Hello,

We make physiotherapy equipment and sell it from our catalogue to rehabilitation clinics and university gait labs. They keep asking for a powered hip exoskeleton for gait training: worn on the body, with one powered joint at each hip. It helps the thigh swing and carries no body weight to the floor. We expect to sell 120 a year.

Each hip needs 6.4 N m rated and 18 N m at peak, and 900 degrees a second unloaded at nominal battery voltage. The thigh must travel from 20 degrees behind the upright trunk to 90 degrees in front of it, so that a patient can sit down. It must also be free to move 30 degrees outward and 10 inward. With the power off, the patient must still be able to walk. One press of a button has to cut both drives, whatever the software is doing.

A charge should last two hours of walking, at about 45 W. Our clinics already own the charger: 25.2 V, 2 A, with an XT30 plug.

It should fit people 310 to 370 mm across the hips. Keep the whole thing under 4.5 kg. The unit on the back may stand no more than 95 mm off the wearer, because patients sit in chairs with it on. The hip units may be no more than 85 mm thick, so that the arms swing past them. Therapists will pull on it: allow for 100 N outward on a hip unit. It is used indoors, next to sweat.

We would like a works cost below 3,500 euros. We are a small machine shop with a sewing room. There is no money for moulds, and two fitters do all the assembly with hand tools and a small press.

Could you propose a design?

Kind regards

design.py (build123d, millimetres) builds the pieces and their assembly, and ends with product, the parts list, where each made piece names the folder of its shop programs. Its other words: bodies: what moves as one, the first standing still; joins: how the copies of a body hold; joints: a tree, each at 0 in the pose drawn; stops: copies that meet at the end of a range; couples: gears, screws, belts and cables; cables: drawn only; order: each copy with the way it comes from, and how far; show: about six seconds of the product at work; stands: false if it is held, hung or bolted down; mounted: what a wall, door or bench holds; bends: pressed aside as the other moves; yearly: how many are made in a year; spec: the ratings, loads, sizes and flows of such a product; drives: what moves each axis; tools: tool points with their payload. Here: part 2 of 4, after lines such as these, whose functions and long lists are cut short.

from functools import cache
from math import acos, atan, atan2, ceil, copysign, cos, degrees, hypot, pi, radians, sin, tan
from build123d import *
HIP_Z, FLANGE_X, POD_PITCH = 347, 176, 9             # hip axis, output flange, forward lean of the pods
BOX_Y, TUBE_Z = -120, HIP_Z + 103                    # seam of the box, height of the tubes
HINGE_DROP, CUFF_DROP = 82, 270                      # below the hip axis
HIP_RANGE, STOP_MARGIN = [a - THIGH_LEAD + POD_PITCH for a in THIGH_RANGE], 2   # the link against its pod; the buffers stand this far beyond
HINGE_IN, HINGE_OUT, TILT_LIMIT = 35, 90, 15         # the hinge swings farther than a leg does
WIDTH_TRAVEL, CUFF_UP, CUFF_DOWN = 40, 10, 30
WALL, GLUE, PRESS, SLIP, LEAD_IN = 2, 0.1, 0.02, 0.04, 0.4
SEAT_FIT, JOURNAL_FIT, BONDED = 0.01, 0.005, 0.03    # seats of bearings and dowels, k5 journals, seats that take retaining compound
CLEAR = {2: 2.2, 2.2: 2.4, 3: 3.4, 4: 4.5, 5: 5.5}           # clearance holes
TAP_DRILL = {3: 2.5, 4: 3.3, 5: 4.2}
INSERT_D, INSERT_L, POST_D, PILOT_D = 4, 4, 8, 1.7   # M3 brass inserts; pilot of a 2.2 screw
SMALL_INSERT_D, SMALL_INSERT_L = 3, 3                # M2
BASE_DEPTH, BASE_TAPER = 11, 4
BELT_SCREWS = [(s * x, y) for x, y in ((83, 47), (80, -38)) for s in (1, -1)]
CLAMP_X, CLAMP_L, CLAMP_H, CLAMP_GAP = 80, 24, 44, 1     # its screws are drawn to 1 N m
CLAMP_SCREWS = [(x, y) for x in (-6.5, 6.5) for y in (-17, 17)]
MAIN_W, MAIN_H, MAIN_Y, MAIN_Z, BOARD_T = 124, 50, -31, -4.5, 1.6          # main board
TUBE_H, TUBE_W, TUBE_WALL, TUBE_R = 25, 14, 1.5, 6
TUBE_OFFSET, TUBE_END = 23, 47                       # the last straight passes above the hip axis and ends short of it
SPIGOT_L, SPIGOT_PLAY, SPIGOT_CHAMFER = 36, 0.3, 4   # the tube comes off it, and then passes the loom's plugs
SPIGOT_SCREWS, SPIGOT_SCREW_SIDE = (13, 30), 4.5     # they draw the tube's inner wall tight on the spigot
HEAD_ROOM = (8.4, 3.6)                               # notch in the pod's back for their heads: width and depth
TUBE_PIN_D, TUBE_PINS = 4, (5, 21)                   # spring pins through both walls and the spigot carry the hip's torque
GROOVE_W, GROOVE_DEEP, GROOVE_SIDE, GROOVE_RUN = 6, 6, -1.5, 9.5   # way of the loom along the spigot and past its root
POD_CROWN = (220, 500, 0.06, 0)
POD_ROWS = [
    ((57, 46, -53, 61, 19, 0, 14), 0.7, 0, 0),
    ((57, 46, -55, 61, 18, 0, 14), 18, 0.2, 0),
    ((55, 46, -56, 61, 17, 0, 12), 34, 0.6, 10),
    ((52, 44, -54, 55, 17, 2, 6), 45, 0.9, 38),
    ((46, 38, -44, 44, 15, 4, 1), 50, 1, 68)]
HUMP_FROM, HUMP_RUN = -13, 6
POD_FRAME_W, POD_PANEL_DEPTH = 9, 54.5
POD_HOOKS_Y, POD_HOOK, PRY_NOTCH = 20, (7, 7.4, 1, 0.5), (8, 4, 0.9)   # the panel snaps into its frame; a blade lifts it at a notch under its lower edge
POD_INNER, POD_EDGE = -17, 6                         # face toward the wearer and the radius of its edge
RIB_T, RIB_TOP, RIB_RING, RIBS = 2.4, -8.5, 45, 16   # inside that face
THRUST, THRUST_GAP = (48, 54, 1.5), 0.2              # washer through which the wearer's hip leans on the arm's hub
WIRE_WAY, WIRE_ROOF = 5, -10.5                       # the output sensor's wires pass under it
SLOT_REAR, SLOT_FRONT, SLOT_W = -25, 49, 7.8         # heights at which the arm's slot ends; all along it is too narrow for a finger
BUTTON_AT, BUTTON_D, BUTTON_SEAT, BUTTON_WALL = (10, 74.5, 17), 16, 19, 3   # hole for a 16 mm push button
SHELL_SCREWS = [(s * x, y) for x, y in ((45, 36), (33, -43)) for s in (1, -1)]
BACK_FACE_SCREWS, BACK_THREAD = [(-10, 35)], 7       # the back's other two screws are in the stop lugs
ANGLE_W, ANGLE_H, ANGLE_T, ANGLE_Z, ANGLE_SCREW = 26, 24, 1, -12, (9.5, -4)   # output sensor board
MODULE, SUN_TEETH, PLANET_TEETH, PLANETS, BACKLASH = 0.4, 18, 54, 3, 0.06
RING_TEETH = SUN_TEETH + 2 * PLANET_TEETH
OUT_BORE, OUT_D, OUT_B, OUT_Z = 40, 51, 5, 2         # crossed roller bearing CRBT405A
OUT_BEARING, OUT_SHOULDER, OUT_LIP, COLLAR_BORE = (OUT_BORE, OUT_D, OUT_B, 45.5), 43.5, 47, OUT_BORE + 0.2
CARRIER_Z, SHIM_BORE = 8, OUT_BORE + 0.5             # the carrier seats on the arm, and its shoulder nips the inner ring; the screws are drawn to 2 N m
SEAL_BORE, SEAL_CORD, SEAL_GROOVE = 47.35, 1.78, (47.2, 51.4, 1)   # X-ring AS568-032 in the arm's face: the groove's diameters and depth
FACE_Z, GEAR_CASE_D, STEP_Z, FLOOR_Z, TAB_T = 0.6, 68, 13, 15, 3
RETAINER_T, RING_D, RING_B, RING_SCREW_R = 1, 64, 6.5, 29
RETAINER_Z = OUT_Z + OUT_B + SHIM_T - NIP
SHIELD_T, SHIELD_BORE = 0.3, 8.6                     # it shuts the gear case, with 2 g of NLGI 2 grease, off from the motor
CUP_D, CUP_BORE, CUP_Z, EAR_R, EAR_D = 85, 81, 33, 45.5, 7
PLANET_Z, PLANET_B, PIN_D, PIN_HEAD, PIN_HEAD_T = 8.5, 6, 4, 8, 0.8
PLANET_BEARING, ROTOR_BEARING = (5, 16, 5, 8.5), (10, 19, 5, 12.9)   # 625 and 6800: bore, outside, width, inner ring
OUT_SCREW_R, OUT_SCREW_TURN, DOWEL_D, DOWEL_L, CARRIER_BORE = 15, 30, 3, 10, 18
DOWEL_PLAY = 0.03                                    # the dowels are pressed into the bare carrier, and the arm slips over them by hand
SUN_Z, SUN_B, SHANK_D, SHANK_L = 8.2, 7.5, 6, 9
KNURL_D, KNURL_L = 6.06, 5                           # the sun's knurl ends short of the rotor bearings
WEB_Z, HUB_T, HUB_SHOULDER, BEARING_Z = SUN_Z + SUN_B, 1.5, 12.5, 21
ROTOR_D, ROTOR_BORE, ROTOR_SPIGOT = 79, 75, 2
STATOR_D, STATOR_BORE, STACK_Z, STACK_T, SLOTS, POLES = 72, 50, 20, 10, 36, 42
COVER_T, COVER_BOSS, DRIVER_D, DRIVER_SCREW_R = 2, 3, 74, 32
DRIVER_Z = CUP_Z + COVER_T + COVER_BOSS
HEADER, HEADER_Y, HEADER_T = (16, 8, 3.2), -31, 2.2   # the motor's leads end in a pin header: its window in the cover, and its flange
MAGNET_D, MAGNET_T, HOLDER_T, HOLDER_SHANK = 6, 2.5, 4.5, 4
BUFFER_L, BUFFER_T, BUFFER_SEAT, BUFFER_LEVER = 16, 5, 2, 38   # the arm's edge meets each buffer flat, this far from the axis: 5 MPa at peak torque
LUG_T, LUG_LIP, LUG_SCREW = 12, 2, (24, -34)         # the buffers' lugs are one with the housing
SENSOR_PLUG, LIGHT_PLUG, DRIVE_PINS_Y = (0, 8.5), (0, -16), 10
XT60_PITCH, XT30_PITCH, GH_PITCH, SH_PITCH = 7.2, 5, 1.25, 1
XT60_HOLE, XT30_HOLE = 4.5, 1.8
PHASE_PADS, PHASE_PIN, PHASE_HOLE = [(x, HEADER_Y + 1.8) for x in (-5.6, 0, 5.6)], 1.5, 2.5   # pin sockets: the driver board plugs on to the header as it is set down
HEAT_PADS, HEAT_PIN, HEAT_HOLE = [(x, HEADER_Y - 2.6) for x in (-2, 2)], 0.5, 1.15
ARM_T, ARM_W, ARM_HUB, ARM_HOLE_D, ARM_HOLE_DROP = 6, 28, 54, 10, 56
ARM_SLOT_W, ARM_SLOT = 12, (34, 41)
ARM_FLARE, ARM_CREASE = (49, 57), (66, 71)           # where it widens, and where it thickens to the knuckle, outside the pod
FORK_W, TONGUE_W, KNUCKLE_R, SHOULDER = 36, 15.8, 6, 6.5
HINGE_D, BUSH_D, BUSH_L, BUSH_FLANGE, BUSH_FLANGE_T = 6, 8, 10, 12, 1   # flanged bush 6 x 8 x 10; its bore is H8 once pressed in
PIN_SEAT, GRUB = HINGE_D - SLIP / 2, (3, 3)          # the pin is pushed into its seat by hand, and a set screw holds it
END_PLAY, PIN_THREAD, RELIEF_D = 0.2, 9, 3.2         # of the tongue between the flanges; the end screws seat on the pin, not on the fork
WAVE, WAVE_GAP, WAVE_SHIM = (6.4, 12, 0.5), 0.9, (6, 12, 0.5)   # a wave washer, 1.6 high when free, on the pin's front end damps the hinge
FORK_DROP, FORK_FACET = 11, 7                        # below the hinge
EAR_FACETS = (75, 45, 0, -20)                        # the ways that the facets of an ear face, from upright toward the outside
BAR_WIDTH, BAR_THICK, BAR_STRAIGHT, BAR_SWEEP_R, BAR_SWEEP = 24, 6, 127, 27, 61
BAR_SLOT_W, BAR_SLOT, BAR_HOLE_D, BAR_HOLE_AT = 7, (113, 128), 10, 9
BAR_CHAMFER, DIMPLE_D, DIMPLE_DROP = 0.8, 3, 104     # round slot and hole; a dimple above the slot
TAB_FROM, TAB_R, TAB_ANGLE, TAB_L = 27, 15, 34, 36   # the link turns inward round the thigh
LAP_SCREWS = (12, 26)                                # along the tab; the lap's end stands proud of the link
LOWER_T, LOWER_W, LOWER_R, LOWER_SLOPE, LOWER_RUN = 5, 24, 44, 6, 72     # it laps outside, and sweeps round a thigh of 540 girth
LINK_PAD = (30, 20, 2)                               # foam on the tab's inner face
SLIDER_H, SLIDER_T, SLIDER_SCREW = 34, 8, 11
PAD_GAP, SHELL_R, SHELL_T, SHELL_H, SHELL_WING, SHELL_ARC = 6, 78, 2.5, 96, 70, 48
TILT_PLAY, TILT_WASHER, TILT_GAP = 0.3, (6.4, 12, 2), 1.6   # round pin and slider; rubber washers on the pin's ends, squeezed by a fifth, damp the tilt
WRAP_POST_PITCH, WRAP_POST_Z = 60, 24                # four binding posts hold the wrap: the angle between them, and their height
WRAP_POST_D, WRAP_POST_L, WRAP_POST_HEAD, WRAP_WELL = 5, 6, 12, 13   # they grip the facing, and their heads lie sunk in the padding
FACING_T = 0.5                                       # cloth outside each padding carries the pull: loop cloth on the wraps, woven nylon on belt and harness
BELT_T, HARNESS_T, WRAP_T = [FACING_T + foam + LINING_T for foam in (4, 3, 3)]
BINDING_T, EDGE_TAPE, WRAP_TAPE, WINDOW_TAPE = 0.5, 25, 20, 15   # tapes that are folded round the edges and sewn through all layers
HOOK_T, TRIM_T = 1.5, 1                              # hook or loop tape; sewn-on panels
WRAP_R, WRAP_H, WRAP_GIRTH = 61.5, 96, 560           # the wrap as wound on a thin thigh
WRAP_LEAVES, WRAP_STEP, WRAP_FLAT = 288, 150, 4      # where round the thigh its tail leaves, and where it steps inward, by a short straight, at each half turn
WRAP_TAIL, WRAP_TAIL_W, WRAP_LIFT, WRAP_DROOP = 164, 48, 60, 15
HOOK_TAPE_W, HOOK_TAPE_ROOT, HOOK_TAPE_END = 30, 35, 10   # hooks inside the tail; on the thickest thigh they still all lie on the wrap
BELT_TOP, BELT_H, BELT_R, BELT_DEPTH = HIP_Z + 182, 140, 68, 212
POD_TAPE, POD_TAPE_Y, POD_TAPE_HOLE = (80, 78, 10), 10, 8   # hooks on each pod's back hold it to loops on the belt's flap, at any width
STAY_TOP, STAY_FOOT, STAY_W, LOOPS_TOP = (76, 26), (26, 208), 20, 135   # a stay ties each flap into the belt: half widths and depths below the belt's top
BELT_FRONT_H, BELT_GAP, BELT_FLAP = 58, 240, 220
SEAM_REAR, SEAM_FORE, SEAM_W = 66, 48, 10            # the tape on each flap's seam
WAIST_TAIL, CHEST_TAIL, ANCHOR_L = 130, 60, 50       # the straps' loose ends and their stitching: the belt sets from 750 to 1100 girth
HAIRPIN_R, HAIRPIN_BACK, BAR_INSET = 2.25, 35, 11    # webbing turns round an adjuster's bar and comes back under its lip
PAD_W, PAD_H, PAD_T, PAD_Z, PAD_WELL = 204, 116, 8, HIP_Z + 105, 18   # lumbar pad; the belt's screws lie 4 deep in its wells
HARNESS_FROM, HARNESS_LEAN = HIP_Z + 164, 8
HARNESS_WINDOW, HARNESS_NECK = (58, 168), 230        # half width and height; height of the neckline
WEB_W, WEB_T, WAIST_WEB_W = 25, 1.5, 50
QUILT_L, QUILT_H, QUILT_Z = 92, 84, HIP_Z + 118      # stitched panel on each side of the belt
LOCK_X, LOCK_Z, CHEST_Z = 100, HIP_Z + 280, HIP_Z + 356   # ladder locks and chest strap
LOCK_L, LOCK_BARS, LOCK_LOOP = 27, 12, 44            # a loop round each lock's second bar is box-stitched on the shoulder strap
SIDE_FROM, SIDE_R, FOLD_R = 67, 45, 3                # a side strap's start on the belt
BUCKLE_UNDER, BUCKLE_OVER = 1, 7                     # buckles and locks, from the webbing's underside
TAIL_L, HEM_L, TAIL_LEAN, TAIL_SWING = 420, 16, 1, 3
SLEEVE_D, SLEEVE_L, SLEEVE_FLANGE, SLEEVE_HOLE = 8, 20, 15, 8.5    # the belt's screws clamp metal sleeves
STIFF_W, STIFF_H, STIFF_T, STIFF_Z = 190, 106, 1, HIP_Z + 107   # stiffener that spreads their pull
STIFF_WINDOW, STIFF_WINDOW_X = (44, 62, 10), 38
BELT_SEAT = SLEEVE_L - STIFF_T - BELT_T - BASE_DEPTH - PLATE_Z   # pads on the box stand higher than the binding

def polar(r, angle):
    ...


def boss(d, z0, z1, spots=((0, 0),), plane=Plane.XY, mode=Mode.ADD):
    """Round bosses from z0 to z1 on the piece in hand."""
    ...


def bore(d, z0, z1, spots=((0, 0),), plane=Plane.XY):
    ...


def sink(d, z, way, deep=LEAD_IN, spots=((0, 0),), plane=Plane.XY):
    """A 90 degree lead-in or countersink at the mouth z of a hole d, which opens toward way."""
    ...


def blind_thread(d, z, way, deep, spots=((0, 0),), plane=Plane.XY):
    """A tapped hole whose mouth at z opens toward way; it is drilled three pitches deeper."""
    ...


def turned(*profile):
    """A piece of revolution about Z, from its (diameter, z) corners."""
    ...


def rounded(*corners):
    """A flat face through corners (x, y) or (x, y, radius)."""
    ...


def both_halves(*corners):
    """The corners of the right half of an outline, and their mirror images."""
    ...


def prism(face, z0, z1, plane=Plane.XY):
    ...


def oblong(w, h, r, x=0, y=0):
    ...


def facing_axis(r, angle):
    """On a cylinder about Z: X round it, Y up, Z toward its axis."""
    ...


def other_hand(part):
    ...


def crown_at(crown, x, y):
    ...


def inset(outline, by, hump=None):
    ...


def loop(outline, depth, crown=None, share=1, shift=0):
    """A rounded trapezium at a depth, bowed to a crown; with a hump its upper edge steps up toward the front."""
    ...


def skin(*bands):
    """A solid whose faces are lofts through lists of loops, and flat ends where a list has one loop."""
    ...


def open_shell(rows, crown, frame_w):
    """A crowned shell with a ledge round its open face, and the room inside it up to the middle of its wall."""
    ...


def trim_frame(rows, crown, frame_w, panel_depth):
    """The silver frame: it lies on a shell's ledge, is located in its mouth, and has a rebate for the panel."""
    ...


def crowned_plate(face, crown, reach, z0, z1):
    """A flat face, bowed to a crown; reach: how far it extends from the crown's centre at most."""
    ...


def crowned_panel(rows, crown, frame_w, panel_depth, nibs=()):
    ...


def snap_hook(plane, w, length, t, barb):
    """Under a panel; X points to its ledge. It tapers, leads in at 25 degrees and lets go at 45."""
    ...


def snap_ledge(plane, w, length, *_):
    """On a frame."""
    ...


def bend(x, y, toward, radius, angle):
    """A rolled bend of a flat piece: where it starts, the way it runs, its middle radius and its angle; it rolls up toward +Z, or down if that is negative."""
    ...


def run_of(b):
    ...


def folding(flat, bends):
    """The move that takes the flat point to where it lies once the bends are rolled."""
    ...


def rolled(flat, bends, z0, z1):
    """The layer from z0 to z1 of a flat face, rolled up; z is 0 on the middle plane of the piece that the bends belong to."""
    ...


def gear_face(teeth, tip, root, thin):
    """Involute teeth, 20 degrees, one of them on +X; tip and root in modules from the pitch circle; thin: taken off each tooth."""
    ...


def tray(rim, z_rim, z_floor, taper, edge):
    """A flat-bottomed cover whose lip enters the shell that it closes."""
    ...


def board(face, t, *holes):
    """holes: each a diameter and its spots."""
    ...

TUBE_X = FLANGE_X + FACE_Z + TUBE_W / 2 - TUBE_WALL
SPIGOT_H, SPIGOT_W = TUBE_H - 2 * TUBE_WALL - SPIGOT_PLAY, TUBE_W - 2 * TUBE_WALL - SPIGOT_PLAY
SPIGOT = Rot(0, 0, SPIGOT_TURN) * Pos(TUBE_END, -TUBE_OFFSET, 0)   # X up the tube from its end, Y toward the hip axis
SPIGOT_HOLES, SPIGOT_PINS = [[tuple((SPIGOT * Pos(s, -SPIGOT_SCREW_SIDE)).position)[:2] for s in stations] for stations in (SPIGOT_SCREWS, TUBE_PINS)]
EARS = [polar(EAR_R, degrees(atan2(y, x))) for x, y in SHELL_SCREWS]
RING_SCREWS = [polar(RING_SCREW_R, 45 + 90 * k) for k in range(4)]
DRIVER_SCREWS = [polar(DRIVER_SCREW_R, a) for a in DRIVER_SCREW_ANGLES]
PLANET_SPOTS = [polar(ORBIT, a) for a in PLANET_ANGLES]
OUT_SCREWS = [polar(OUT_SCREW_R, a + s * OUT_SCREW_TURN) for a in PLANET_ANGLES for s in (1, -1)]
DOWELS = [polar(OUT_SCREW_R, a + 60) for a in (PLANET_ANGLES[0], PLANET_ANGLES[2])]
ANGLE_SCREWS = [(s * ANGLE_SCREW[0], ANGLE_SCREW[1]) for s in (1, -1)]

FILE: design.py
TAB_Z, SEAM_Z = STEP_Z + TAB_T, POD_ROWS[0][1]
BUTTON = Plane(origin=BUTTON_AT, x_dir=(1, 0, 0), z_dir=(0, 1, 0))


def at_stop(way, *corners):
    """Corners (aside, along, radius) beside the arm as it meets its rear (-1) or front (1) buffer."""
    turn = HIP_RANGE[way > 0] + way * STOP_MARGIN
    return [(*tuple(Vector(way * x, y).rotate(Axis.Z, turn))[:2], *r) for x, y, *r in corners]


LUG_SCREWS = [at_stop(way, LUG_SCREW)[0] for way in (-1, 1)]
BUFFERS = [Rot(0, 0, end + way * STOP_MARGIN) * Pos(way * (ARM_W + BUFFER_T) / 2, -BUFFER_LEVER, -ARM_T) for end, way in zip(HIP_RANGE, (-1, 1))]


def lug_outline(way, rooted=False):
    """A stop lug as it stands beside the arm, or with its root in the gear case."""
    face, near, far = ARM_W / 2 + BUFFER_T - BUFFER_SEAT, BUFFER_L / 2 + LUG_LIP - BUFFER_LEVER, -BUFFER_L / 2 - LUG_LIP - BUFFER_LEVER
    root = [(face + LUG_T, 0), (face, 0)] if rooted else [(face + LUG_T, near, 3), (face, near, 1)]
    return rounded(*at_stop(way, (face, far, 1), (face + LUG_T / 2, far, 2), (face + LUG_T, -BUFFER_LEVER, 5), *root))


def buffer_flat():
    return oblong(BUFFER_T, BUFFER_L, 1.6)


@cache
def make_buffer():
    """Polyurethane rubber, 90 Shore A, bonded in its lug's pocket."""
    with BuildPart() as p:
        extrude(buffer_flat(), ARM_T, (0, 0, 1))
    return p.part


def tube_notch():
    """The tube's way through the pod's top, open toward the seam."""
    across = Plane(origin=SPIGOT.position, x_dir=Plane(SPIGOT).y_dir, z_dir=Plane(SPIGOT).x_dir)
    return prism(oblong(TUBE_H + 1, TUBE_W + 1, TUBE_R - 2, 0, TUBE_X - FLANGE_X), -1, 45, across)


@cache
def make_pod_shell_right():
    shell, room = open_shell(POD_ROWS, POD_CROWN, POD_FRAME_W)
    shoulder = POD_ROWS[0][0][3]
    with BuildPart() as inside:
        boss(POST_D, TAB_Z, 60, SHELL_SCREWS)
        for x, y in SHELL_SCREWS:
            with Locations(Pos(x, y, TAB_Z) * Rot(0, 0, 90 - 90 * x / abs(x))):
                Box(20, 1.6, 45, align=(Align.MIN, Align.CENTER, Align.MIN))
        boss(BUTTON_SEAT + 4, -BUTTON_WALL, 2, plane=BUTTON)
        add(prism(oblong(90, 20, 0, HUMP_FROM + 42, shoulder - WALL + 10), SEAM_Z + 0.1, SEAM_Z + WALL))   # closes the hump toward the wearer
        add(room, mode=Mode.INTERSECT)
    with BuildPart() as p:
        add(shell)
        add(inside.part)
        bore(INSERT_D, TAB_Z, TAB_Z + INSERT_L, SHELL_SCREWS)
        bore(CLEAR[3], TAB_Z, TAB_Z + 2 * INSERT_L, SHELL_SCREWS)
        bore(BUTTON_SEAT, 0, 5, plane=BUTTON)
        bore(BUTTON_D + 0.4, -BUTTON_WALL - 1, 1, plane=BUTTON)
        add(tube_notch(), mode=Mode.SUBTRACT)
    return p.part


@cache
def make_pod_shell_left():
    return other_hand(make_pod_shell_right())


@cache
def make_pod_back_right():
    """It rests on both stop lugs, on the spigot's root and, when the wearer leans on it, on the arm's hub."""
    floor, seat = POD_INNER + WALL, -ARM_T - THRUST_GAP - THRUST[2]
    low, high = [loop(inset(POD_ROWS[0][0], by, 0), z) for by, z in ((4.5, floor - 0.5), (2, RIB_TOP))]
    with BuildPart() as ribs:                            # they carry the tongue below the arm's slot
        with BuildSketch(Plane.XY.offset(POD_INNER)):
            with PolarLocations(0, RIBS, 180 / RIBS):
                Rectangle(90, RIB_T, align=(Align.MIN, Align.CENTER))
            Circle(THRUST[0] / 2, mode=Mode.SUBTRACT)
        extrude(amount=-POD_INNER)
        add(skin([low], [low, high], [high]), mode=Mode.INTERSECT)
        add(turned((RIB_RING, floor - 0.5), (THRUST[1], floor - 0.5), (THRUST[1], seat), (THRUST[0] - 0.4, seat), (THRUST[0] - 0.4, seat + 0.8), (RIB_RING, seat + 0.8)))
        add(prism(oblong(WIRE_WAY, THRUST[1], 0, 0, THRUST[1] / 2), floor - 1, WIRE_ROOF), mode=Mode.SUBTRACT)
    with BuildPart() as p:
        add(tray(POD_ROWS[0][0], SEAM_Z, POD_INNER, 2, POD_EDGE))
        with BuildSketch(Plane.XY.offset(SEAM_Z - SLOT_W)):
            Polygon((-80, SLOT_REAR), (-80, -80), (80, -80), (80, SLOT_FRONT), (45, SLOT_FRONT), (0, SLOT_REAR), align=None)
        extrude(amount=15, mode=Mode.SUBTRACT)
        add(ribs.part)
        for spots, top in ((LUG_SCREWS, -ARM_T), (BACK_FACE_SCREWS, FACE_Z)):
            boss(POST_D + 2, floor - 1, top, spots)
            bore(CLEAR[3], POD_INNER, top, spots)
            bore(6.2, POD_INNER, top - WALL, spots)
        boss(2 * SMALL_INSERT_D, floor - 1, ANGLE_Z, ANGLE_SCREWS)
        bore(SMALL_INSERT_D, ANGLE_Z - SMALL_INSERT_L, ANGLE_Z, ANGLE_SCREWS)
        bore(CLEAR[2], POD_INNER + 1.2, ANGLE_Z, ANGLE_SCREWS)
        add(SPIGOT * prism(oblong(SPIGOT_L, HEAD_ROOM[0], 0, SPIGOT_L / 2, -SPIGOT_SCREW_SIDE), -HEAD_ROOM[1], SEAM_Z), mode=Mode.SUBTRACT)
        add(tube_notch(), mode=Mode.SUBTRACT)
    return p.part


@cache
def make_pod_back_left():
    return other_hand(make_pod_back_right())


@cache
def make_thrust_washer():
    """Captive on its spigot behind the arm; grease keeps it there until the back is on."""
    with BuildPart() as p:
        boss(THRUST[1], 0, THRUST[2])
        bore(THRUST[0], 0, THRUST[2])
    return p.part


def pod_hook_planes():
    """At the sides of the frame's rebate: X away from the panel's middle, Y outward, Z along the edge."""
    top, bottom, low, high, *_ = inset(POD_ROWS[-1][0], POD_FRAME_W + 3 + GLUE)
    spots = [(bottom + (top - bottom) * (y - low) / (high - low), y) for y in (POD_HOOKS_Y, -POD_HOOKS_Y)]
    return [Plane(origin=(way * x, y, POD_PANEL_DEPTH - WALL + crown_at(POD_CROWN, x, y)), x_dir=(way * (high - low), bottom - top, 0), z_dir=(bottom - top, way * (low - high), 0))
            for x, y in spots for way in (1, -1)]


@cache
def make_pod_frame():
    with BuildPart() as p:
        add(trim_frame(POD_ROWS, POD_CROWN, POD_FRAME_W, POD_PANEL_DEPTH))
        for plane in pod_hook_planes():
            snap_ledge(plane, *POD_HOOK)
    return p.part


@cache
def make_pod_panel():
    (reach, _, low, *_), (w, h, deep), under = POD_ROWS[-1][0], PRY_NOTCH, POD_PANEL_DEPTH - WALL
    with BuildPart() as p:
        add(crowned_panel(POD_ROWS, POD_CROWN, POD_FRAME_W, POD_PANEL_DEPTH))
        for plane in pod_hook_planes():
            snap_hook(plane, *POD_HOOK)
        add(crowned_plate(oblong(w, h, 1, 0, low + POD_FRAME_W), POD_CROWN, reach, under - 1, under + deep), mode=Mode.SUBTRACT)
    return p.part


def lobed(d, spots, width, blend):
    """A disc with an ear out to each spot, blended into it."""
    r, half, ears = d / 2, width / 2, []
    foot = Vector(((r + blend) ** 2 - (half + blend) ** 2) ** 0.5, half + blend)
    root, flank = foot * (r / (r + blend)), Vector(foot.X, half)
    waist = foot + ((root + flank) / 2 - foot).normalized() * blend
    for x, y in sorted(spots, key=lambda p: atan2(p[1], p[0])):
        at = lambda p, way: Vector(p.X, way * p.Y).rotate(Axis.Z, degrees(atan2(y, x)))
        tip = Vector(hypot(x, y), half)
        edges = [Edge.make_three_point_arc(at(tip, -1), at(Vector(tip.X + half, 0), 1), at(tip, 1))]
        for way in (1, -1):
            edges += [Edge.make_three_point_arc(at(root, way), at(waist, way), at(flank, way)), Edge.make_line(at(flank, way), at(tip, way))]
        ears.append((at(root, -1), edges, at(root, 1)))
    rim = [Edge.make_three_point_arc(a[2], (a[2] + b[0]).normalized() * r, b[0]) for a, b in zip(ears, ears[1:] + ears[:1])]
    face = Face(Wire(rim + [e for ear in ears for e in ear[1]]))
    return face if face.normal_at().Z > 0 else -face


@cache
def make_hip_housing_right():
    """Gear case, motor cup, stop lugs and the spigot that the tube is pinned and screwed to."""
    top, half, c = FACE_Z + SPIGOT_W, SPIGOT_H / 2, SPIGOT_CHAMFER
    across = Plane(origin=SPIGOT.position, x_dir=Plane(SPIGOT).y_dir, z_dir=Plane(SPIGOT).x_dir)
    with BuildPart() as p:
        with BuildSketch(Plane.XY.offset(FACE_Z)) as case:
            Circle(GEAR_CASE_D / 2)
            add(SPIGOT * rounded((0, half), (-TUBE_END, half), (-TUBE_END, -half), (0, -half)))
            for way in (-1, 1):
                add(lug_outline(way, rooted=True))
            fillet([v for v in case.vertices() if v.center().length < BUFFER_LEVER and abs(v.Y) > 1], 4.5)
        extrude(amount=STEP_Z - FACE_Z)
        for way, place in zip((-1, 1), BUFFERS):
            add(prism(lug_outline(way), -ARM_T, FACE_Z))
            add(place * prism(oblong(2 * BUFFER_T, BUFFER_L + 2 * GLUE, 1.6, -way * BUFFER_T / 2), 0, ARM_T), mode=Mode.SUBTRACT)
        add(prism(rounded(*both_halves((half - c, FACE_Z), (half, FACE_Z + c), (half, top - c), (half - c, top))), 0, SPIGOT_L, across))
        run_outs = [(0, s * (half + 0.3)) for s in (1, -1)]   # where the spigot's chamfers end
        sink(0.6, FACE_Z, -1, c, run_outs, Plane(SPIGOT))
        sink(0.6, top + 0.7, 1, c + 0.7, run_outs, Plane(SPIGOT))
        bore(2 * c + 2, top + 0.7, STEP_Z, run_outs, Plane(SPIGOT))
        add(SPIGOT * prism(oblong(SPIGOT_L + 2 * GROOVE_RUN, GROOVE_W, GROOVE_W / 2, SPIGOT_L / 2, -GROOVE_SIDE), top - GROOVE_DEEP, STEP_Z), mode=Mode.SUBTRACT)
        extrude(Pos(0, 0, STEP_Z) * lobed(CUP_D, SHELL_SCREWS, POST_D, 3.2), TAB_T, (0, 0, 1))
        extrude(Pos(0, 0, STEP_Z) * lobed(CUP_D, EARS, EAR_D, 3.2), CUP_Z - STEP_Z, (0, 0, 1))
        bore(CUP_BORE, FLOOR_Z, CUP_Z)
        bore(RING_D, RETAINER_Z, FLOOR_Z)
        bore(OUT_D, OUT_Z, FLOOR_Z)
        bore(OUT_LIP, FACE_Z, OUT_Z)
        for d, z in ((CUP_BORE, CUP_Z), (RING_D, FLOOR_Z), (OUT_D, RETAINER_Z)):
            sink(d, z, 1)
        blind_thread(3, CUP_Z, 1, 8, EARS)
        bore(CLEAR[3], STEP_Z, TAB_Z, SHELL_SCREWS)
        blind_thread(3, -ARM_T, -1, BACK_THREAD, LUG_SCREWS)
        blind_thread(3, FACE_Z, -1, BACK_THREAD, BACK_FACE_SCREWS)
        bore(CLEAR[3], FACE_Z, RETAINER_Z, RING_SCREWS)
        sink(CLEAR[3], FACE_Z, -1, (2.24 * 3 - CLEAR[3]) / 2, RING_SCREWS)
        bore(TUBE_PIN_D, FACE_Z, top, SPIGOT_PINS)
        bore(4, FACE_Z, top, SPIGOT_HOLES)
    return p.part


@cache
def make_hip_housing_left():
    return other_hand(make_hip_housing_right())


@cache
def make_stator_carrier():
    """Closes the cup; carries stator, rotor bearings and driver board."""
    back, end = CUP_Z + COVER_T, BEARING_Z + 2 * ROTOR_BEARING[2]
    with BuildPart() as p:
        extrude(Pos(0, 0, CUP_Z) * lobed(CUP_D, EARS, EAR_D, 3.2), COVER_T, (0, 0, 1))
        boss(CUP_BORE - SLIP, CUP_Z - 1.5, CUP_Z)
        bore(CUP_BORE - 3, CUP_Z - 1.5, CUP_Z)
        boss(STATOR_BORE + 3, STACK_Z + STACK_T, CUP_Z)
        boss(STATOR_BORE - SLIP, STACK_Z, CUP_Z)
        bore(STATOR_BORE - 3.5, STACK_Z, CUP_Z)
        boss(ROTOR_BEARING[1] + 4, BEARING_Z, CUP_Z)
        boss(7, back, DRIVER_Z, DRIVER_SCREWS)
        bore(ROTOR_BEARING[1] + BONDED, BEARING_Z, end)
        sink(ROTOR_BEARING[1] + BONDED, BEARING_Z, -1)
        bore(ROTOR_BEARING[1] - 2, end, back)
        bore(CLEAR[3], CUP_Z, back, EARS)
        bore(3, CUP_Z, DRIVER_Z, DRIVER_SCREWS)
        add(prism(oblong(*HEADER, 0, HEADER_Y), CUP_Z, back), mode=Mode.SUBTRACT)
    return p.part


HUB_HOLES, HUB_HOLE_D = [polar(23, 60 * k) for k in range(6)], 16


def rotor_hub_profile():
    web, end, d = WEB_Z + HUB_T, BEARING_Z + 2 * ROTOR_BEARING[2], ROTOR_BEARING[0] + JOURNAL_FIT
    return [(SHANK_D + 2 * LEAD_IN, WEB_Z), (ROTOR_D, WEB_Z), (ROTOR_D, web), (ROTOR_BORE - SLIP, web),
            (ROTOR_BORE - SLIP, web + ROTOR_SPIGOT), (ROTOR_BORE - 2.5, web + ROTOR_SPIGOT), (ROTOR_BORE - 2.5, web), (HUB_SHOULDER, web), (HUB_SHOULDER, BEARING_Z),
            (d, BEARING_Z), (d, end - LEAD_IN), (d - 2 * LEAD_IN, end), (SHANK_D + 2 * LEAD_IN, end), (SHANK_D, end - LEAD_IN), (SHANK_D, WEB_Z + LEAD_IN)]


@cache
def make_rotor_hub():
    with BuildPart() as p:
        add(turned(*rotor_hub_profile()))
        bore(HUB_HOLE_D, WEB_Z, WEB_Z + HUB_T, HUB_HOLES)
    return p.part

@cache
def make_magnet_holder():
    """Bonded in the hub, so that the journal doesn't swell; it retains the rotor bearings and carries the encoder's magnet."""
    d = SHANK_D - SLIP
    return turned((0, -HOLDER_SHANK), (d - 2 * LEAD_IN, -HOLDER_SHANK), (d, LEAD_IN - HOLDER_SHANK), (d, 0), (HUB_SHOULDER, 0), (HUB_SHOULDER, HOLDER_T - LEAD_IN),
                  (HUB_SHOULDER - 2 * LEAD_IN, HOLDER_T), (MAGNET_D + GLUE, HOLDER_T), (MAGNET_D + GLUE, HOLDER_T - MAGNET_T), (0, HOLDER_T - MAGNET_T))


@cache
def make_sun_gear():
    """A ground pilot centres it in the hub, and a straight knurl carries the torque."""
    d, step, end = SHANK_D - SEAT_FIT, SUN_B + KNURL_L, SUN_B + SHANK_L
    with BuildPart() as p:
        extrude(gear_face(SUN_TEETH, 1, 1.25, BACKLASH / 2), SUN_B, (0, 0, 1))
        add(turned((0, SUN_B), (KNURL_D, SUN_B), (KNURL_D, step), (d, step), (d, end - LEAD_IN), (d - 2 * LEAD_IN, end), (0, end)))
    return p.part


PLANET_LIP = PLANET_BEARING[1] - 1.6


@cache
def make_planet_gear():
    with BuildPart() as p:
        extrude(gear_face(PLANET_TEETH, 1, 1.25, BACKLASH / 2), PLANET_B, (0, 0, 1))
        bore(PLANET_BEARING[1] - SEAT_FIT, 0, PLANET_BEARING[2])
        bore(PLANET_LIP, 0, PLANET_B)
        sink(PLANET_BEARING[1] - SEAT_FIT, 0, -1)
    return p.part


def ring_teeth():
    return gear_face(RING_TEETH, 1.25, 0.9, -BACKLASH / 2)


@cache
def make_ring_gear():
    d, b = RING_D - SLIP, RING_B
    with BuildPart() as p:
        add(turned((0, 0), (d - 2 * LEAD_IN, 0), (d, LEAD_IN), (d, b), (0, b)))
        extrude(ring_teeth(), b, (0, 0, 1), mode=Mode.SUBTRACT)
        bore(3, 0, b, RING_SCREWS)
    return p.part


@cache
def make_bearing_retainer():
    """Lies under the ring gear and squeezes the output bearing's outer ring through its shim."""
    with BuildPart() as p:
        boss(RING_D - 0.4, 0, RETAINER_T)
        bore(OUT_LIP, 0, RETAINER_T)
        bore(CLEAR[3], 0, RETAINER_T, RING_SCREWS)
    return p.part


@cache
def make_gear_shield():
    """Bonded on the cup's floor."""
    with BuildPart() as p:
        boss(CUP_BORE - 2 * GLUE, 0, SHIELD_T)
        bore(SHIELD_BORE, 0, SHIELD_T)
    return p.part


@cache
def make_planet_carrier():
    """Also the output flange: six M4 on a 30 circle and two dowels."""
    seat, d = RETAINER_Z, OUT_BORE + JOURNAL_FIT
    with BuildPart() as p:
        add(turned((CARRIER_BORE, 0), (d - 2 * LEAD_IN, 0), (d, LEAD_IN), (d, seat), (OUT_SHOULDER, seat), (OUT_SHOULDER, CARRIER_Z), (CARRIER_BORE, CARRIER_Z)))
        boss(PIN_HEAD, CARRIER_Z, PLANET_Z, PLANET_SPOTS)
        bore(PIN_D, 0, PLANET_Z, PLANET_SPOTS)
        bore(4, 0, CARRIER_Z, OUT_SCREWS)
        bore(DOWEL_D - SEAT_FIT, 0, CARRIER_Z, DOWELS)
    return p.part


def planet_pin_profile():
    """From the tip: the shank that is pressed into the carrier, the bearing's journal, the head."""
    shank, journal, step = PIN_D + PRESS, PLANET_BEARING[0] + JOURNAL_FIT, -PLANET_BEARING[2]
    tip = step - PLANET_Z + 1
    return [(shank - 2 * LEAD_IN, tip), (shank, tip + LEAD_IN), (shank, step), (journal - 0.4, step), (journal, step + 0.2), (journal, 0), (PIN_HEAD, 0)]


@cache
def make_planet_pin():
    profile = planet_pin_profile()
    return turned((0, profile[0][1]), *profile, (PIN_HEAD, PIN_HEAD_T), (0, PIN_HEAD_T))


@cache
def make_driver_board():
    return board(Face(Wire.make_circle(DRIVER_D / 2)), BOARD_T, (3.2, DRIVER_SCREWS), (PHASE_HOLE, PHASE_PADS), (HEAT_HOLE, HEAT_PADS),
                 (XT30_HOLE, [(s * XT30_PITCH / 2, DRIVE_PINS_Y) for s in (1, -1)]))


@cache
def make_angle_board():
    return board(oblong(ANGLE_W, ANGLE_H, 2), ANGLE_T, (CLEAR[2], ANGLE_SCREWS))


# ================================================================ arm and thigh links
PIN_AXIS = Plane(origin=(0, -HINGE_DROP, 0), x_dir=(0, 1, 0), z_dir=(1, 0, 0))   # X up, Y outward, Z along the pin
ARM_COUNTERBORE, MAGNET_SEAT = 3, 0.8


def pin_seat(plane):
    """Through a tongue, with a lead-in at each end."""
    bore(PIN_SEAT, -TONGUE_W, TONGUE_W, plane=plane)
    for way in (1, -1):
        sink(PIN_SEAT, way * TONGUE_W / 2, way, 0.25, plane=plane)


@cache
def make_output_arm():
    shoulder = SHOULDER - HINGE_DROP
    with BuildPart() as p:
        with BuildSketch(Plane.XY.offset(-ARM_T)) as plan:
            add(rounded(*both_halves((ARM_W / 2, 0), (ARM_W / 2, -ARM_FLARE[0], 12), (FORK_W / 2, -ARM_FLARE[1], 12), (FORK_W / 2, shoulder, 2.5),
                                     (TONGUE_W / 2, shoulder), (TONGUE_W / 2, -HINGE_DROP - KNUCKLE_R))))
            Circle(ARM_HUB / 2)
            fillet([v for v in plan.vertices() if abs(abs(v.X) - ARM_W / 2) < 1e-4 and -ARM_HUB / 2 < v.Y < -1], 6)
        extrude(amount=2 * ARM_T)
        with BuildSketch(Plane.YZ):
            add(rounded((ARM_HUB, -ARM_T), (ARM_HUB, 0), (-ARM_CREASE[0], 0, 2), (-ARM_CREASE[1], KNUCKLE_R), (-HINGE_DROP, KNUCKLE_R), (-HINGE_DROP, -ARM_T)))
            with Locations((-HINGE_DROP, 0)):
                Circle(KNUCKLE_R)
        extrude(amount=FORK_W, both=True, mode=Mode.INTERSECT)
        boss(OUT_SHOULDER, 0, OUT_Z)                     # this collar clamps the bearing's inner ring, and the dowels place the arm
        bore(COLLAR_BORE, 0, OUT_Z)
        add(ring(*SEAL_GROOVE[:2], -SEAL_GROOVE[2], 0), mode=Mode.SUBTRACT)
        bore(ARM_HOLE_D, -ARM_T, ARM_T, [(0, -ARM_HOLE_DROP)])
        add(prism(oblong(ARM_SLOT_W, ARM_SLOT[1] - ARM_SLOT[0] + ARM_SLOT_W, ARM_SLOT_W / 2, 0, -sum(ARM_SLOT) / 2), -ARM_T, 0), mode=Mode.SUBTRACT)
        bore(CLEAR[4], -ARM_T, 0, OUT_SCREWS)
        bore(8, -ARM_T, ARM_COUNTERBORE - ARM_T, OUT_SCREWS)
        bore(DOWEL_D + DOWEL_PLAY, -ARM_T, 0, DOWELS)
        bore(MAGNET_D + GLUE, -ARM_T, MAGNET_SEAT - ARM_T)
        bore(RELIEF_D, -ARM_T, ARM_T, [(s * (TONGUE_W + RELIEF_D) / 2, shoulder) for s in (1, -1)])   # room for the bushes' flanges
        pin_seat(PIN_AXIS)
        bore(GRUB[0], -ARM_T, 0, [(0, -HINGE_DROP)])
        with BuildSketch(Plane.XZ.offset(HINGE_DROP)):   # the knuckle's edges lead the fork on
            with GridLocations(TONGUE_W, 0, 2, 1):
                with Locations((0, KNUCKLE_R)):
                    RegularPolygon(LEAD_IN, 4)
        revolve(axis=Axis(PIN_AXIS.origin, PIN_AXIS.z_dir), revolution_arc=180, mode=Mode.SUBTRACT)
    return p.part


EAR_GAP = TONGUE_W + 2 * BUSH_FLANGE_T + END_PLAY
SWEEP_END = Vector(BAR_SWEEP_R, -BAR_STRAIGHT) + Vector(*polar(BAR_SWEEP_R, 180 + BAR_SWEEP))
SWEEP_WAY = Vector(*polar(1, BAR_SWEEP - 90))
TAB_START = Vector(TAB_FROM + TAB_R * sin(radians(TAB_ANGLE)), 0, -TAB_R * (1 - cos(radians(TAB_ANGLE))))
TAB = Plane(origin=TAB_START, x_dir=(cos(radians(TAB_ANGLE)), 0, -sin(radians(TAB_ANGLE))), z_dir=(sin(radians(TAB_ANGLE)), 0, cos(radians(TAB_ANGLE))))


def tab_height(s):
    """The height of the link's middle line, s along the tab."""
    return SWEEP_END.Y + (TAB_START.X + s * cos(radians(TAB_ANGLE)) - SWEEP_END.X) * SWEEP_WAY.Y / SWEEP_WAY.X


LAP_HOLES = [(s, tab_height(s)) for s in LAP_SCREWS]
BAR_HOLE = tuple(SWEEP_END + SWEEP_WAY * BAR_HOLE_AT)[:2]


def ear_profile():
    """Seen along the pin. Its facets turn clear of the arm's shoulders; at the ends of the range its outer flank or its heel lies flat on them."""
    faces = [(HINGE_OUT, SHOULDER), *[(a, KNUCKLE_R) for a in EAR_FACETS], (-HINGE_IN, SHOULDER)]
    on_face = lambda angle, reach, aside: tuple(Vector(reach, aside).rotate(Axis.Z, angle))[:2]
    corners = [(*on_face(a, p, (p * cos(radians(a - b)) - q) / sin(radians(a - b))), 2.5 if a - b > 30 else 0) for (a, p), (b, q) in zip(faces, faces[1:])]
    return [(-FORK_DROP - FORK_FACET, BAR_THICK / 2), (-FORK_DROP, SHOULDER), *corners, (*on_face(-HINGE_IN, SHOULDER, -ARM_T - 0.5), 0.5),
            (-FORK_DROP, -SHOULDER), (-FORK_DROP - FORK_FACET, -BAR_THICK / 2)]


def link_section():
    """The bar seen from above, as (X, Z): straight, then turning inward."""
    centre, end = Vector(TAB_FROM, -TAB_R), Vector(*polar(TAB_L + 6, -TAB_ANGLE))
    with BuildSketch() as s:
        with BuildLine():
            for r in (TAB_R + BAR_THICK / 2, TAB_R - BAR_THICK / 2):
                arc = CenterArc(centre, r, 90, -TAB_ANGLE)
                Line((-FORK_W, r - TAB_R), arc @ 0)
                Line(arc @ 1, arc @ 1 + end)
            Line((-FORK_W, BAR_THICK / 2), (-FORK_W, -BAR_THICK / 2))
            Line(*[centre + Vector(*polar(TAB_R + w * BAR_THICK / 2, 90 - TAB_ANGLE)) + end for w in (1, -1)])
        make_face()
    return s.sketch.face()


def link_outline():
    top, foot, half = -HINGE_DROP + SHOULDER, -HINGE_DROP - FORK_DROP, BAR_WIDTH / 2
    knee, side = Vector(0, -BAR_STRAIGHT - BAR_SWEEP_R * tan(radians(BAR_SWEEP / 2))), half * tan(radians(BAR_SWEEP / 2))
    end = TAB_START.X + TAB_L * cos(radians(TAB_ANGLE)) - BAR_THICK / 2 * sin(radians(TAB_ANGLE))
    rise = half / SWEEP_WAY.X
    y_end = SWEEP_END.Y + (end - SWEEP_END.X) * SWEEP_WAY.Y / SWEEP_WAY.X
    return rounded((EAR_GAP / 2, -HINGE_DROP - SHOULDER - 0.5, 1.5), (EAR_GAP / 2, top), (FORK_W / 2, top), (FORK_W / 2, foot, 2), (half, foot - FORK_FACET, 4.5),
                   (half, knee.Y + side, BAR_SWEEP_R - half), (end, y_end + rise, 8), (end, y_end - rise, 6), (-half, knee.Y - side, BAR_SWEEP_R + half),
                   (-half, foot - FORK_FACET, 4.5), (-FORK_W / 2, foot, 2), (-FORK_W / 2, top), (-EAR_GAP / 2, top), (-EAR_GAP / 2, -HINGE_DROP - SHOULDER - 0.5, 1.5))


@cache
def make_upper_link_right():
    with BuildPart() as p:
        add(prism(link_section(), HINGE_DROP, 260, Plane.XZ))
        add(prism(rounded(*ear_profile()), -FORK_W / 2, FORK_W / 2, PIN_AXIS))
        add(prism(link_outline(), -40, 10), mode=Mode.INTERSECT)
        slot = lambda more: oblong(BAR_SLOT_W + 2 * more, BAR_SLOT[1] - BAR_SLOT[0] + BAR_SLOT_W + 2 * more, BAR_SLOT_W / 2 + more, 0, -sum(BAR_SLOT) / 2)
        add(prism(slot(0), -BAR_THICK, BAR_THICK), mode=Mode.SUBTRACT)
        extrude(Pos(0, 0, BAR_THICK / 2) * -slot(BAR_CHAMFER), BAR_CHAMFER, taper=45, mode=Mode.SUBTRACT)
        bore(BAR_HOLE_D, -BAR_THICK, BAR_THICK, [BAR_HOLE])
        sink(BAR_HOLE_D, BAR_THICK / 2, 1, BAR_CHAMFER, [BAR_HOLE])
        sink(0, BAR_THICK / 2, 1, DIMPLE_D / 2, [(0, -DIMPLE_DROP)])
        bore(BUSH_D, -FORK_W, FORK_W, plane=PIN_AXIS)
        bore(5, -BAR_THICK, BAR_THICK, LAP_HOLES, TAB)
    return p.part


@cache
def make_upper_link_left():
    return other_hand(make_upper_link_right())


LOWER = TAB.location * Pos(0, 0, (BAR_THICK + LOWER_T) / 2) * Rot(180, 0, 0)   # the flat: X along the tab, Y down, Z toward the thigh
LOWER_BEND = bend(LOWER_RUN, 0, 0, LOWER_R, 90 - TAB_ANGLE)
STEM_AT = LOWER_RUN + run_of(LOWER_BEND) + 2 + LOWER_W / 2
STEM = LOWER * folding(Vector(STEM_AT, 0), [LOWER_BEND]) * Pos(STEM_AT, 0)
STEM_SLOT = (CUFF_DROP - SLIDER_SCREW - CUFF_UP, CUFF_DROP + SLIDER_SCREW + CUFF_DOWN)
LAP_SINK = (2.24 * 5 - CLEAR[5]) / 2
LINK_PAD_AT = TAB.location * Pos(TAB_L / 2 - 1, tab_height(TAB_L / 2 - 1), -BAR_THICK / 2 - LINK_PAD[2]) * Rot(0, 0, degrees(atan(tab_height(1) - tab_height(0))))


def lower_link_flat(holes=True):
    """Laps the tab, runs round to the front of the thigh and down it."""
    rise, level = BAR_WIDTH / 2 / SWEEP_WAY.X, TAB_L + 4
    y = lambda s: -tab_height(min(s, level)) + max(s - level, 0) * tan(radians(LOWER_SLOPE))
    near, far, foot = STEM_AT - LOWER_W / 2, STEM_AT + LOWER_W / 2, STEM_SLOT[1] + 10
    with BuildSketch() as s:
        add(rounded((2, y(2) - rise, 4), (level, y(level) - rise, 30), (far, y(far) - rise + 4, 20), (far, foot, 10), (near, foot, 10), (near, y(near) + rise - 3, 6),
                    (level, y(level) + rise - 1, 40), (2, y(2) + rise, 8)))
        with Locations((STEM_AT, sum(STEM_SLOT) / 2)):
            SlotOverall(STEM_SLOT[1] - STEM_SLOT[0] + 5, CLEAR[5], rotation=90, mode=Mode.SUBTRACT)
        if holes:
            with Locations(*[(x, -y) for x, y in LAP_HOLES]):
                Circle(CLEAR[5] / 2, mode=Mode.SUBTRACT)
    return s.sketch.face()


@cache
def make_lower_link_right():
    with BuildPart() as p:
        add(rolled(lower_link_flat(), [LOWER_BEND], -LOWER_T / 2, LOWER_T / 2))
        sink(CLEAR[5], -LOWER_T / 2, -1, LAP_SINK, [(x, -y) for x, y in LAP_HOLES])
    return p.part


@cache
def make_lower_link_left():
    return other_hand(make_lower_link_right())


@cache
def make_slider():
    """Clamped on the lower link; its sloping faces end the shell's tilt. X forward, Y up, Z along the pin."""
    half, lean = SLIDER_H / 2, radians(TILT_LIMIT)
    with BuildPart() as p:
        with BuildSketch():
            add(rounded((SLIDER_T, -half, 1), (SLIDER_T, half, 1), (half * tan(lean) - PAD_GAP / cos(lean), half, 1), (-PAD_GAP / cos(lean), 0, 14), (half * tan(lean) - PAD_GAP / cos(lean), -half, 1)))
        extrude(amount=TONGUE_W / 2, both=True)
        pin_seat(Plane.XY)
        bore(GRUB[0], 0, SLIDER_T, plane=Plane.YZ)
        bore(5, -SLIDER_T, SLIDER_T, [(s * SLIDER_SCREW, 0) for s in (1, -1)], Plane.YZ)
    return p.part


PIN_L = FORK_W + WAVE_SHIM[2] + WAVE_GAP             # its length sets the squeeze of the washers
TILT_FORK = PIN_L - 2 * TILT_GAP


@cache
def make_hinge_pin():
    """Drilled through, so that the quench finds no blind corner, and tapped at both ends."""
    d, half = HINGE_D - SLIP, PIN_L / 2
    with BuildPart() as p:
        add(turned((0, -half), (d - 0.6, -half), (d, 0.3 - half), (d, half - 0.3), (d - 0.6, half), (0, half)))
        bore(TAP_DRILL[4], -half, half)
        for way in (1, -1):
            bore(4, way * half, way * (half - PIN_THREAD))
    return p.part


SHELL_FACE = WRAP_R + WRAP_T / 2 + BINDING_T         # from the thigh's axis to the shell, which is flatter than the wrap, to fit thicker thighs too
CUFF_REACH = SHELL_FACE + SHELL_T + 1 + PAD_GAP      # and to the tilt pin
WRAP_GRIP = WRAP_POST_L + 0.5                        # facing and shell's pad; the screw draws them tight before it meets its post


def wrap_posts(pairs=2):
    """Inside the wrap's facing, Z toward the thigh."""
    return [Pos(0, 0, z) * facing_axis(WRAP_R + WRAP_T / 2 - FACING_T, 90 + (0.5 - k) * WRAP_POST_PITCH) for k in range(pairs) for z in (-WRAP_POST_Z, WRAP_POST_Z)]


@cache
def make_thigh_shell():
    """Lies on the front of the thigh."""
    half, front, centre = (SHELL_R + SHELL_T) * sin(radians(SHELL_ARC)), CUFF_REACH - PAD_GAP, [(0, SHELL_FACE - SHELL_R)]
    with BuildPart() as p:
        boss(2 * (SHELL_R + SHELL_T), -SHELL_H / 2, SHELL_H / 2, centre)
        add(prism(rounded(*both_halves((18, -SHELL_H / 2, 30), (half, -SHELL_WING / 2, 16), (half, SHELL_WING / 2, 16), (18, SHELL_H / 2, 30))), -100, 0, Plane.XZ), mode=Mode.INTERSECT)
        add(prism(oblong(TILT_FORK, SLIDER_H + 8, 4), -front, -SHELL_FACE + 6, Plane.XZ))
        for side in (1, -1):
            add(prism(rounded((front - 1, -15), (CUFF_REACH + 5.5, -6, 4), (CUFF_REACH + 5.5, 6, 4), (front - 1, 15)), side * (TONGUE_W / 2 + TILT_PLAY), side * TILT_FORK / 2, Plane.YZ))
        bore(2 * SHELL_R, -SHELL_H, SHELL_H, centre)
        bore(HINGE_D + TILT_PLAY, -FORK_W, FORK_W, [(CUFF_REACH, 0)], Plane.YZ)
        for place in wrap_posts():
            boss(WRAP_POST_HEAD, -FACING_T, -WRAP_GRIP, plane=Plane(place))
            bore(WRAP_POST_D + 0.4, 0, -WRAP_GRIP, plane=Plane(place))
        for x in (-42, -30, 30, 42):                     # vents
            add(prism(oblong(5, 28, 2.5, x), -100, 0, Plane.XZ), mode=Mode.SUBTRACT)
    return p.part


# ================================================================ soft goods: each is a flat pattern, its rolled bends and its layer
def either_way(x, radius, angle):
    return [bend(s * x, 0, 90 - 90 * s, radius, angle) for s in (1, -1)]


WRAP_L = WRAP_GIRTH + pi * WRAP_T + HOOK_TAPE_ROOT + (WRAP_TAPE - WRAP_T) / 2   # without its tail


def wrap_bends():
    """A spiral of half turns, which leaves room for the hooks between them."""
    bends, x = [], 0
    for k, angle in enumerate((WRAP_LEAVES - WRAP_STEP, 180, 180, 180)):
        radius = WRAP_R + (1 - k) * (WRAP_T + HOOK_T) / 2
        bends.append(bend(x, 0, 0, radius, min(angle, degrees((WRAP_L - WRAP_FLAT - x) / radius))))
        x += run_of(bends[-1]) + WRAP_FLAT
    return bends


WRAP_BENDS = wrap_bends()
WRAP_FRONT = WRAP_BENDS[1][0]                        # the half turn that starts here lies on the shell
WRAP = facing_axis(WRAP_R, WRAP_STEP) * (folding(WRAP_FRONT, WRAP_BENDS) * Pos(WRAP_FRONT)).inverse()
WRAP_HOLES = wrap_posts(3)


def on_tail(along, across=0):
    return tuple(Vector(0, WRAP_LIFT) + Vector(along, across).rotate(Axis.Z, WRAP_DROOP))[:2]


def wrap_pattern(hole, z=0):
    """X round the thigh from where the tail leaves it, Y up, Z toward its axis; the holes are round in the layer at z. It stands higher at the back."""
    h, half = WRAP_H / 2, WRAP_TAIL_W / 2
    outline = rounded((*on_tail(-WRAP_TAIL, half), 12), (*on_tail(40, half), 60), (180, h, 600), (340, h, 300), (440, h + 30, 400), (WRAP_L, h + 40, 14), (WRAP_L, h - 16, 14),
                      (555, h - 16, 30), (520, 0, 30), (480, 0, 40), (440, 20 - h, 40), (360, 20 - h, 300), (280, -h, 300), (165, -h, 300), (36, 8, 250),
                      (*on_tail(-8, -half), 30), (*on_tail(-WRAP_TAIL, -half), 12))
    spots = [place.position for place in WRAP_HOLES]
    rim = Ellipse(hole / 2 * WRAP_R / (WRAP_R - z), hole / 2).wire()
    return Face(outline.outer_wire(), [Pos(WRAP_FRONT.X + WRAP_R * (radians(WRAP_STEP) - atan2(p.Y, p.X)), p.Z) * rim for p in spots]), WRAP_BENDS


BELT_Y = BOX_Y + BASE_DEPTH + BELT_SEAT + BELT_T / 2   # middle of the belt's back
BELT_BACK = FLANGE_X + POD_INNER - 2 * HOOK_T - BELT_T / 2 - BELT_R   # half of its straight
BELT_SIDE = BELT_DEPTH - 2 * BELT_R
BELT_STATIONS = [BELT_BACK, BELT_BACK + BELT_R * pi / 2, BELT_BACK + BELT_R * pi / 2 + BELT_SIDE, BELT_BACK + BELT_R * pi + BELT_SIDE]
BELT_END = BELT_STATIONS[3] + BELT_BACK - BELT_GAP / 2
BELT_CURL = degrees((BELT_END - BELT_STATIONS[2] - 2) / BELT_R)
BELT_BENDS = either_way(BELT_STATIONS[0], BELT_R, 90) + either_way(BELT_STATIONS[2], BELT_R, BELT_CURL)
BELT_FRONT_Z, BELT_SEAM = BELT_TOP - 20 - BELT_FRONT_H / 2, BELT_TOP - BELT_H + 18


def pierced(outline, d=SLEEVE_HOLE, keys=CLAMP_SCREWS):
    """With holes for the belt's sleeves, and key holes for the clamp screws."""
    holes = [(x, y, d) for x, y in BELT_SCREWS] + [(s * CLAMP_X + x, y, 6) for s in (1, -1) for x, y in keys]
    return Face(outline.outer_wire(), [Pos(x, TUBE_Z + y) * Wire.make_circle(size / 2) for x, y, size in holes])


def belt_pattern():
    """X round the waist from the spine, Y the height above the floor, Z toward the body; a flap lies under each pod."""
    low, (_, side, corner, _) = BELT_TOP - BELT_H, BELT_STATIONS
    top, foot = BELT_FRONT_Z + BELT_FRONT_H / 2, BELT_FRONT_Z - BELT_FRONT_H / 2
    outline = rounded(*both_halves((105, low, 60), (150, BELT_SEAM, 16), (side - 8, BELT_TOP - BELT_FLAP, 30), (corner - 2, BELT_TOP - BELT_FLAP, 30), (corner + 36, foot, 22),
                                   (BELT_END, foot, 16), (BELT_END, top, 16), (corner, BELT_TOP, 100)))
    return pierced(outline), BELT_BENDS


def stiffener_pattern():
    with BuildSketch() as s:
        add(pierced(oblong(STIFF_W, STIFF_H, 8, 0, STIFF_Z)))
        add([oblong(*STIFF_WINDOW, way * STIFF_WINDOW_X, STIFF_Z) for way in (1, -1)], mode=Mode.SUBTRACT)
    return s.sketch.face(), pad_pattern()[1]


def pad_pattern():
    return pierced(oblong(PAD_W, PAD_H, 10, 0, PAD_Z), PAD_WELL, ()), either_way(BELT_BACK, BELT_R, 14)


def stay_pattern():
    """X from the middle of the belt's straight side, Y up from its top. It beds in the foam under the facing."""
    (top, high), (foot, low) = STAY_TOP, STAY_FOOT
    inside = lambda depth: (min(top + (foot - top) * (depth - high) / (low - high) - STAY_W, BELT_SIDE / 2 - 2), -depth, 10)
    outline, window = rounded(*both_halves((foot, -low, 20), (top, -high, 10))), rounded(*both_halves(inside(LOOPS_TOP), inside(high + STAY_W)))
    return Face(outline.outer_wire(), [window.outer_wire()]), either_way(BELT_SIDE / 2, BELT_R, degrees((outline.bounding_box().max.X - 2 - BELT_SIDE / 2) / BELT_R))


def flap_loops_flat():
    """Sewn on through the stay."""
    foot, low = STAY_FOOT
    return rounded(*both_halves((foot, -low, 20), (BELT_SIDE / 2, -(low + LOOPS_TOP) / 2, 20), (BELT_SIDE / 2, -LOOPS_TOP, 4)))


def pod_hooks_flat():
    """Self-adhesive; its holes clear the back's screws in either pod."""
    with BuildSketch() as s:
        add(oblong(*POD_TAPE, 0, POD_TAPE_Y))
        with Locations(*[(way * x, y) for x, y in LUG_SCREWS + BACK_FACE_SCREWS for way in (1, -1)]):
            Circle(POD_TAPE_HOLE / 2, mode=Mode.SUBTRACT)
    return s.sketch.face()


BELT_FACE = BELT_Y + BELT_DEPTH + BELT_T / 2         # what the front webbing lies on; it presses the binding into the foam where it crosses it
HARNESS_FACE = BELT_FACE - BUCKLE_UNDER - BINDING_T
NAPE, NAPE_FLAT = bend(0, 176, 90, 150, 42), 24
BELT = Plane(origin=(0, BELT_Y, 0), x_dir=(-1, 0, 0), z_dir=(0, 1, 0)).location
HARNESS = BELT * Pos(0, HARNESS_FROM, (BELT_T + HARNESS_T) / 2 + BINDING_T) * Rot(HARNESS_LEAN, 0, 0)
SHOULDER_FROM = Vector(0, NAPE[0].Y + run_of(NAPE) + NAPE_FLAT)
SHOULDER_AT = (HARNESS * folding(SHOULDER_FROM, [NAPE]) * Pos(SHOULDER_FROM)).position
SHOULDER_R = (HARNESS_FACE - HARNESS_T / 2 - SHOULDER_AT.Y) / (1 + cos(radians(HARNESS_LEAN + NAPE[3])))
SHOULDER_BEND = bend(0, SHOULDER_FROM.Y, 90, SHOULDER_R, 180 - HARNESS_LEAN - NAPE[3])
STRAP_FROM = SHOULDER_FROM.Y + run_of(SHOULDER_BEND)
STRAP_END, STRAP_X = STRAP_FROM + 140, 70
HARNESS_BENDS = [NAPE, SHOULDER_BEND] + [bend(s * 76, 0, 90 - s * 101, 62, 66) for s in (1, -1)]


def harness_pattern():
    """X across the back, Y up from its foot, which is sewn inside the belt, Z toward the body."""
    (half, height), top = HARNESS_WINDOW, SHOULDER_BEND[0].Y + 70
    outline = rounded(*both_halves((144, 0, 12), (107, 100, 150), (101, 205, 150), (136, top - 40, 150), (136, top + 30, 150), (STRAP_X + 26, STRAP_END, 20), (STRAP_X - 26, STRAP_END, 20),
                                   (78, top + 30, 150), (78, HARNESS_NECK, 55)))
    window = rounded(*both_halves((half, BELT_TOP - HARNESS_FROM, 4), (half, height, 16)))
    return Face(outline.outer_wire(), [window.outer_wire()]), HARNESS_BENDS


def seam_pattern():
    """The tape over the seam of belt and flap: X forward from the middle of the belt's straight side."""
    return strap((-SEAM_REAR, 0), (SEAM_FORE, 0), SEAM_W), either_way(BELT_SIDE / 2, BELT_R, 90)


def strap(start, end, width):
    way = (Vector(*end) - Vector(*start)).normalized()
    across = Vector(-way.Y, way.X) * (width / 2)
    return rounded(*[tuple(Vector(*p) + across * k)[:2] for p, k in ((start, -1), (end, -1), (end, 1), (start, 1))])


WEB_R = BELT_R + BELT_T / 2 + WEB_T / 2              # webbing round the belt's corners
BUCKLE_L = {WEB_W: 54, WAIST_WEB_W: 70}
BAR_X = {web: length / 2 - BAR_INSET for web, length in BUCKLE_L.items()}


def hairpin(start, toward, sense=1):
    """Round an adjuster's bar and back on to the standing part."""
    turn = bend(*start, toward, HAIRPIN_R, sense * (180 + HAIRPIN_BACK))
    slope = (2 * HAIRPIN_R * cos(radians(HAIRPIN_BACK)) - WEB_T - GLUE) / sin(radians(HAIRPIN_BACK))
    return [turn, bend(*tuple(turn[0] + turn[1] * (run_of(turn) + slope))[:2], toward, HAIRPIN_R, -sense * HAIRPIN_BACK)]


def waist_pattern():
    """X from the buckle's middle, Z forward. It is sewn on at the belt's end, and its loose end follows it back round the corner."""
    corner, (turn, back) = bend(BELT_BACK, 0, 0, WEB_R, -90), hairpin((BAR_X[WAIST_WEB_W], 0), 180)
    end = back[0].X - WAIST_TAIL
    straight = WAIST_TAIL + BELT_BACK - (folding(Vector(end, 0), [turn, back]) * Pos(end, 0)).position.X
    follows = bend(back[0].X - straight, 0, 180, WEB_R + WEB_T, degrees((WAIST_TAIL - straight - 2) / (WEB_R + WEB_T)))
    return strap((end, 0), (BELT_GAP / 2 + ANCHOR_L, 0), WAIST_WEB_W), [corner, turn, back, follows]


def chest_pattern():
    bends = hairpin((BAR_X[WEB_W], 0), 180)
    return strap((bends[1][0].X - CHEST_TAIL, 0), (STRAP_X + 20, 0), WEB_W), bends


def lock_loop_pattern():
    """X from the lock's second bar along both legs."""
    bends = hairpin((0, 0), 180)
    return strap((-LOCK_LOOP - pi * HAIRPIN_R, 0), (LOCK_LOOP, 0), WEB_W), bends

RIB_FROM = WEB_R - SIDE_R


def side_line(side):
    """A side strap, from the front end of the belt's straight side: its start, its ladder lock, its end, and the way that it runs."""
    start, lock = Vector(side * SIDE_FROM, QUILT_Z - 6), Vector(-side * (2 * RIB_FROM + SIDE_R * pi / 2 + BELT_BACK - LOCK_X), LOCK_Z)
    way = (lock - start).normalized()
    return tuple(start)[:2], tuple(lock)[:2], tuple(lock + way * (TAIL_L + pi * HAIRPIN_R))[:2], degrees(atan2(way.Y, way.X))


def side_pattern(side):
    """One length: from the belt's side up round the ribs, square through the ladder lock, and down from a slanting fold."""
    start, lock, end, toward = side_line(side)
    slant = ((toward - side * TAIL_LEAN + 90) / 2 + 90) % 180 - 90
    fold = Vector(lock) + Vector(polar(pi * HAIRPIN_R + BAR_INSET + FOLD_R + WEB_W / 2 * tan(radians(abs(slant))), toward))
    return strap(start, end, WEB_W), [bend(-side * RIB_FROM, 0, 90 + 90 * side, SIDE_R, 90), *hairpin(lock, toward, -1), bend(fold.X, fold.Y, toward + slant, FOLD_R, 180 - TAIL_SWING)]


def hook_tape_pattern():
    return strap(on_tail(HOOK_TAPE_END - WRAP_TAIL), on_tail(HOOK_TAPE_ROOT), HOOK_TAPE_W), [bend(0, 0, 0, WRAP_BENDS[0][2], 45)]
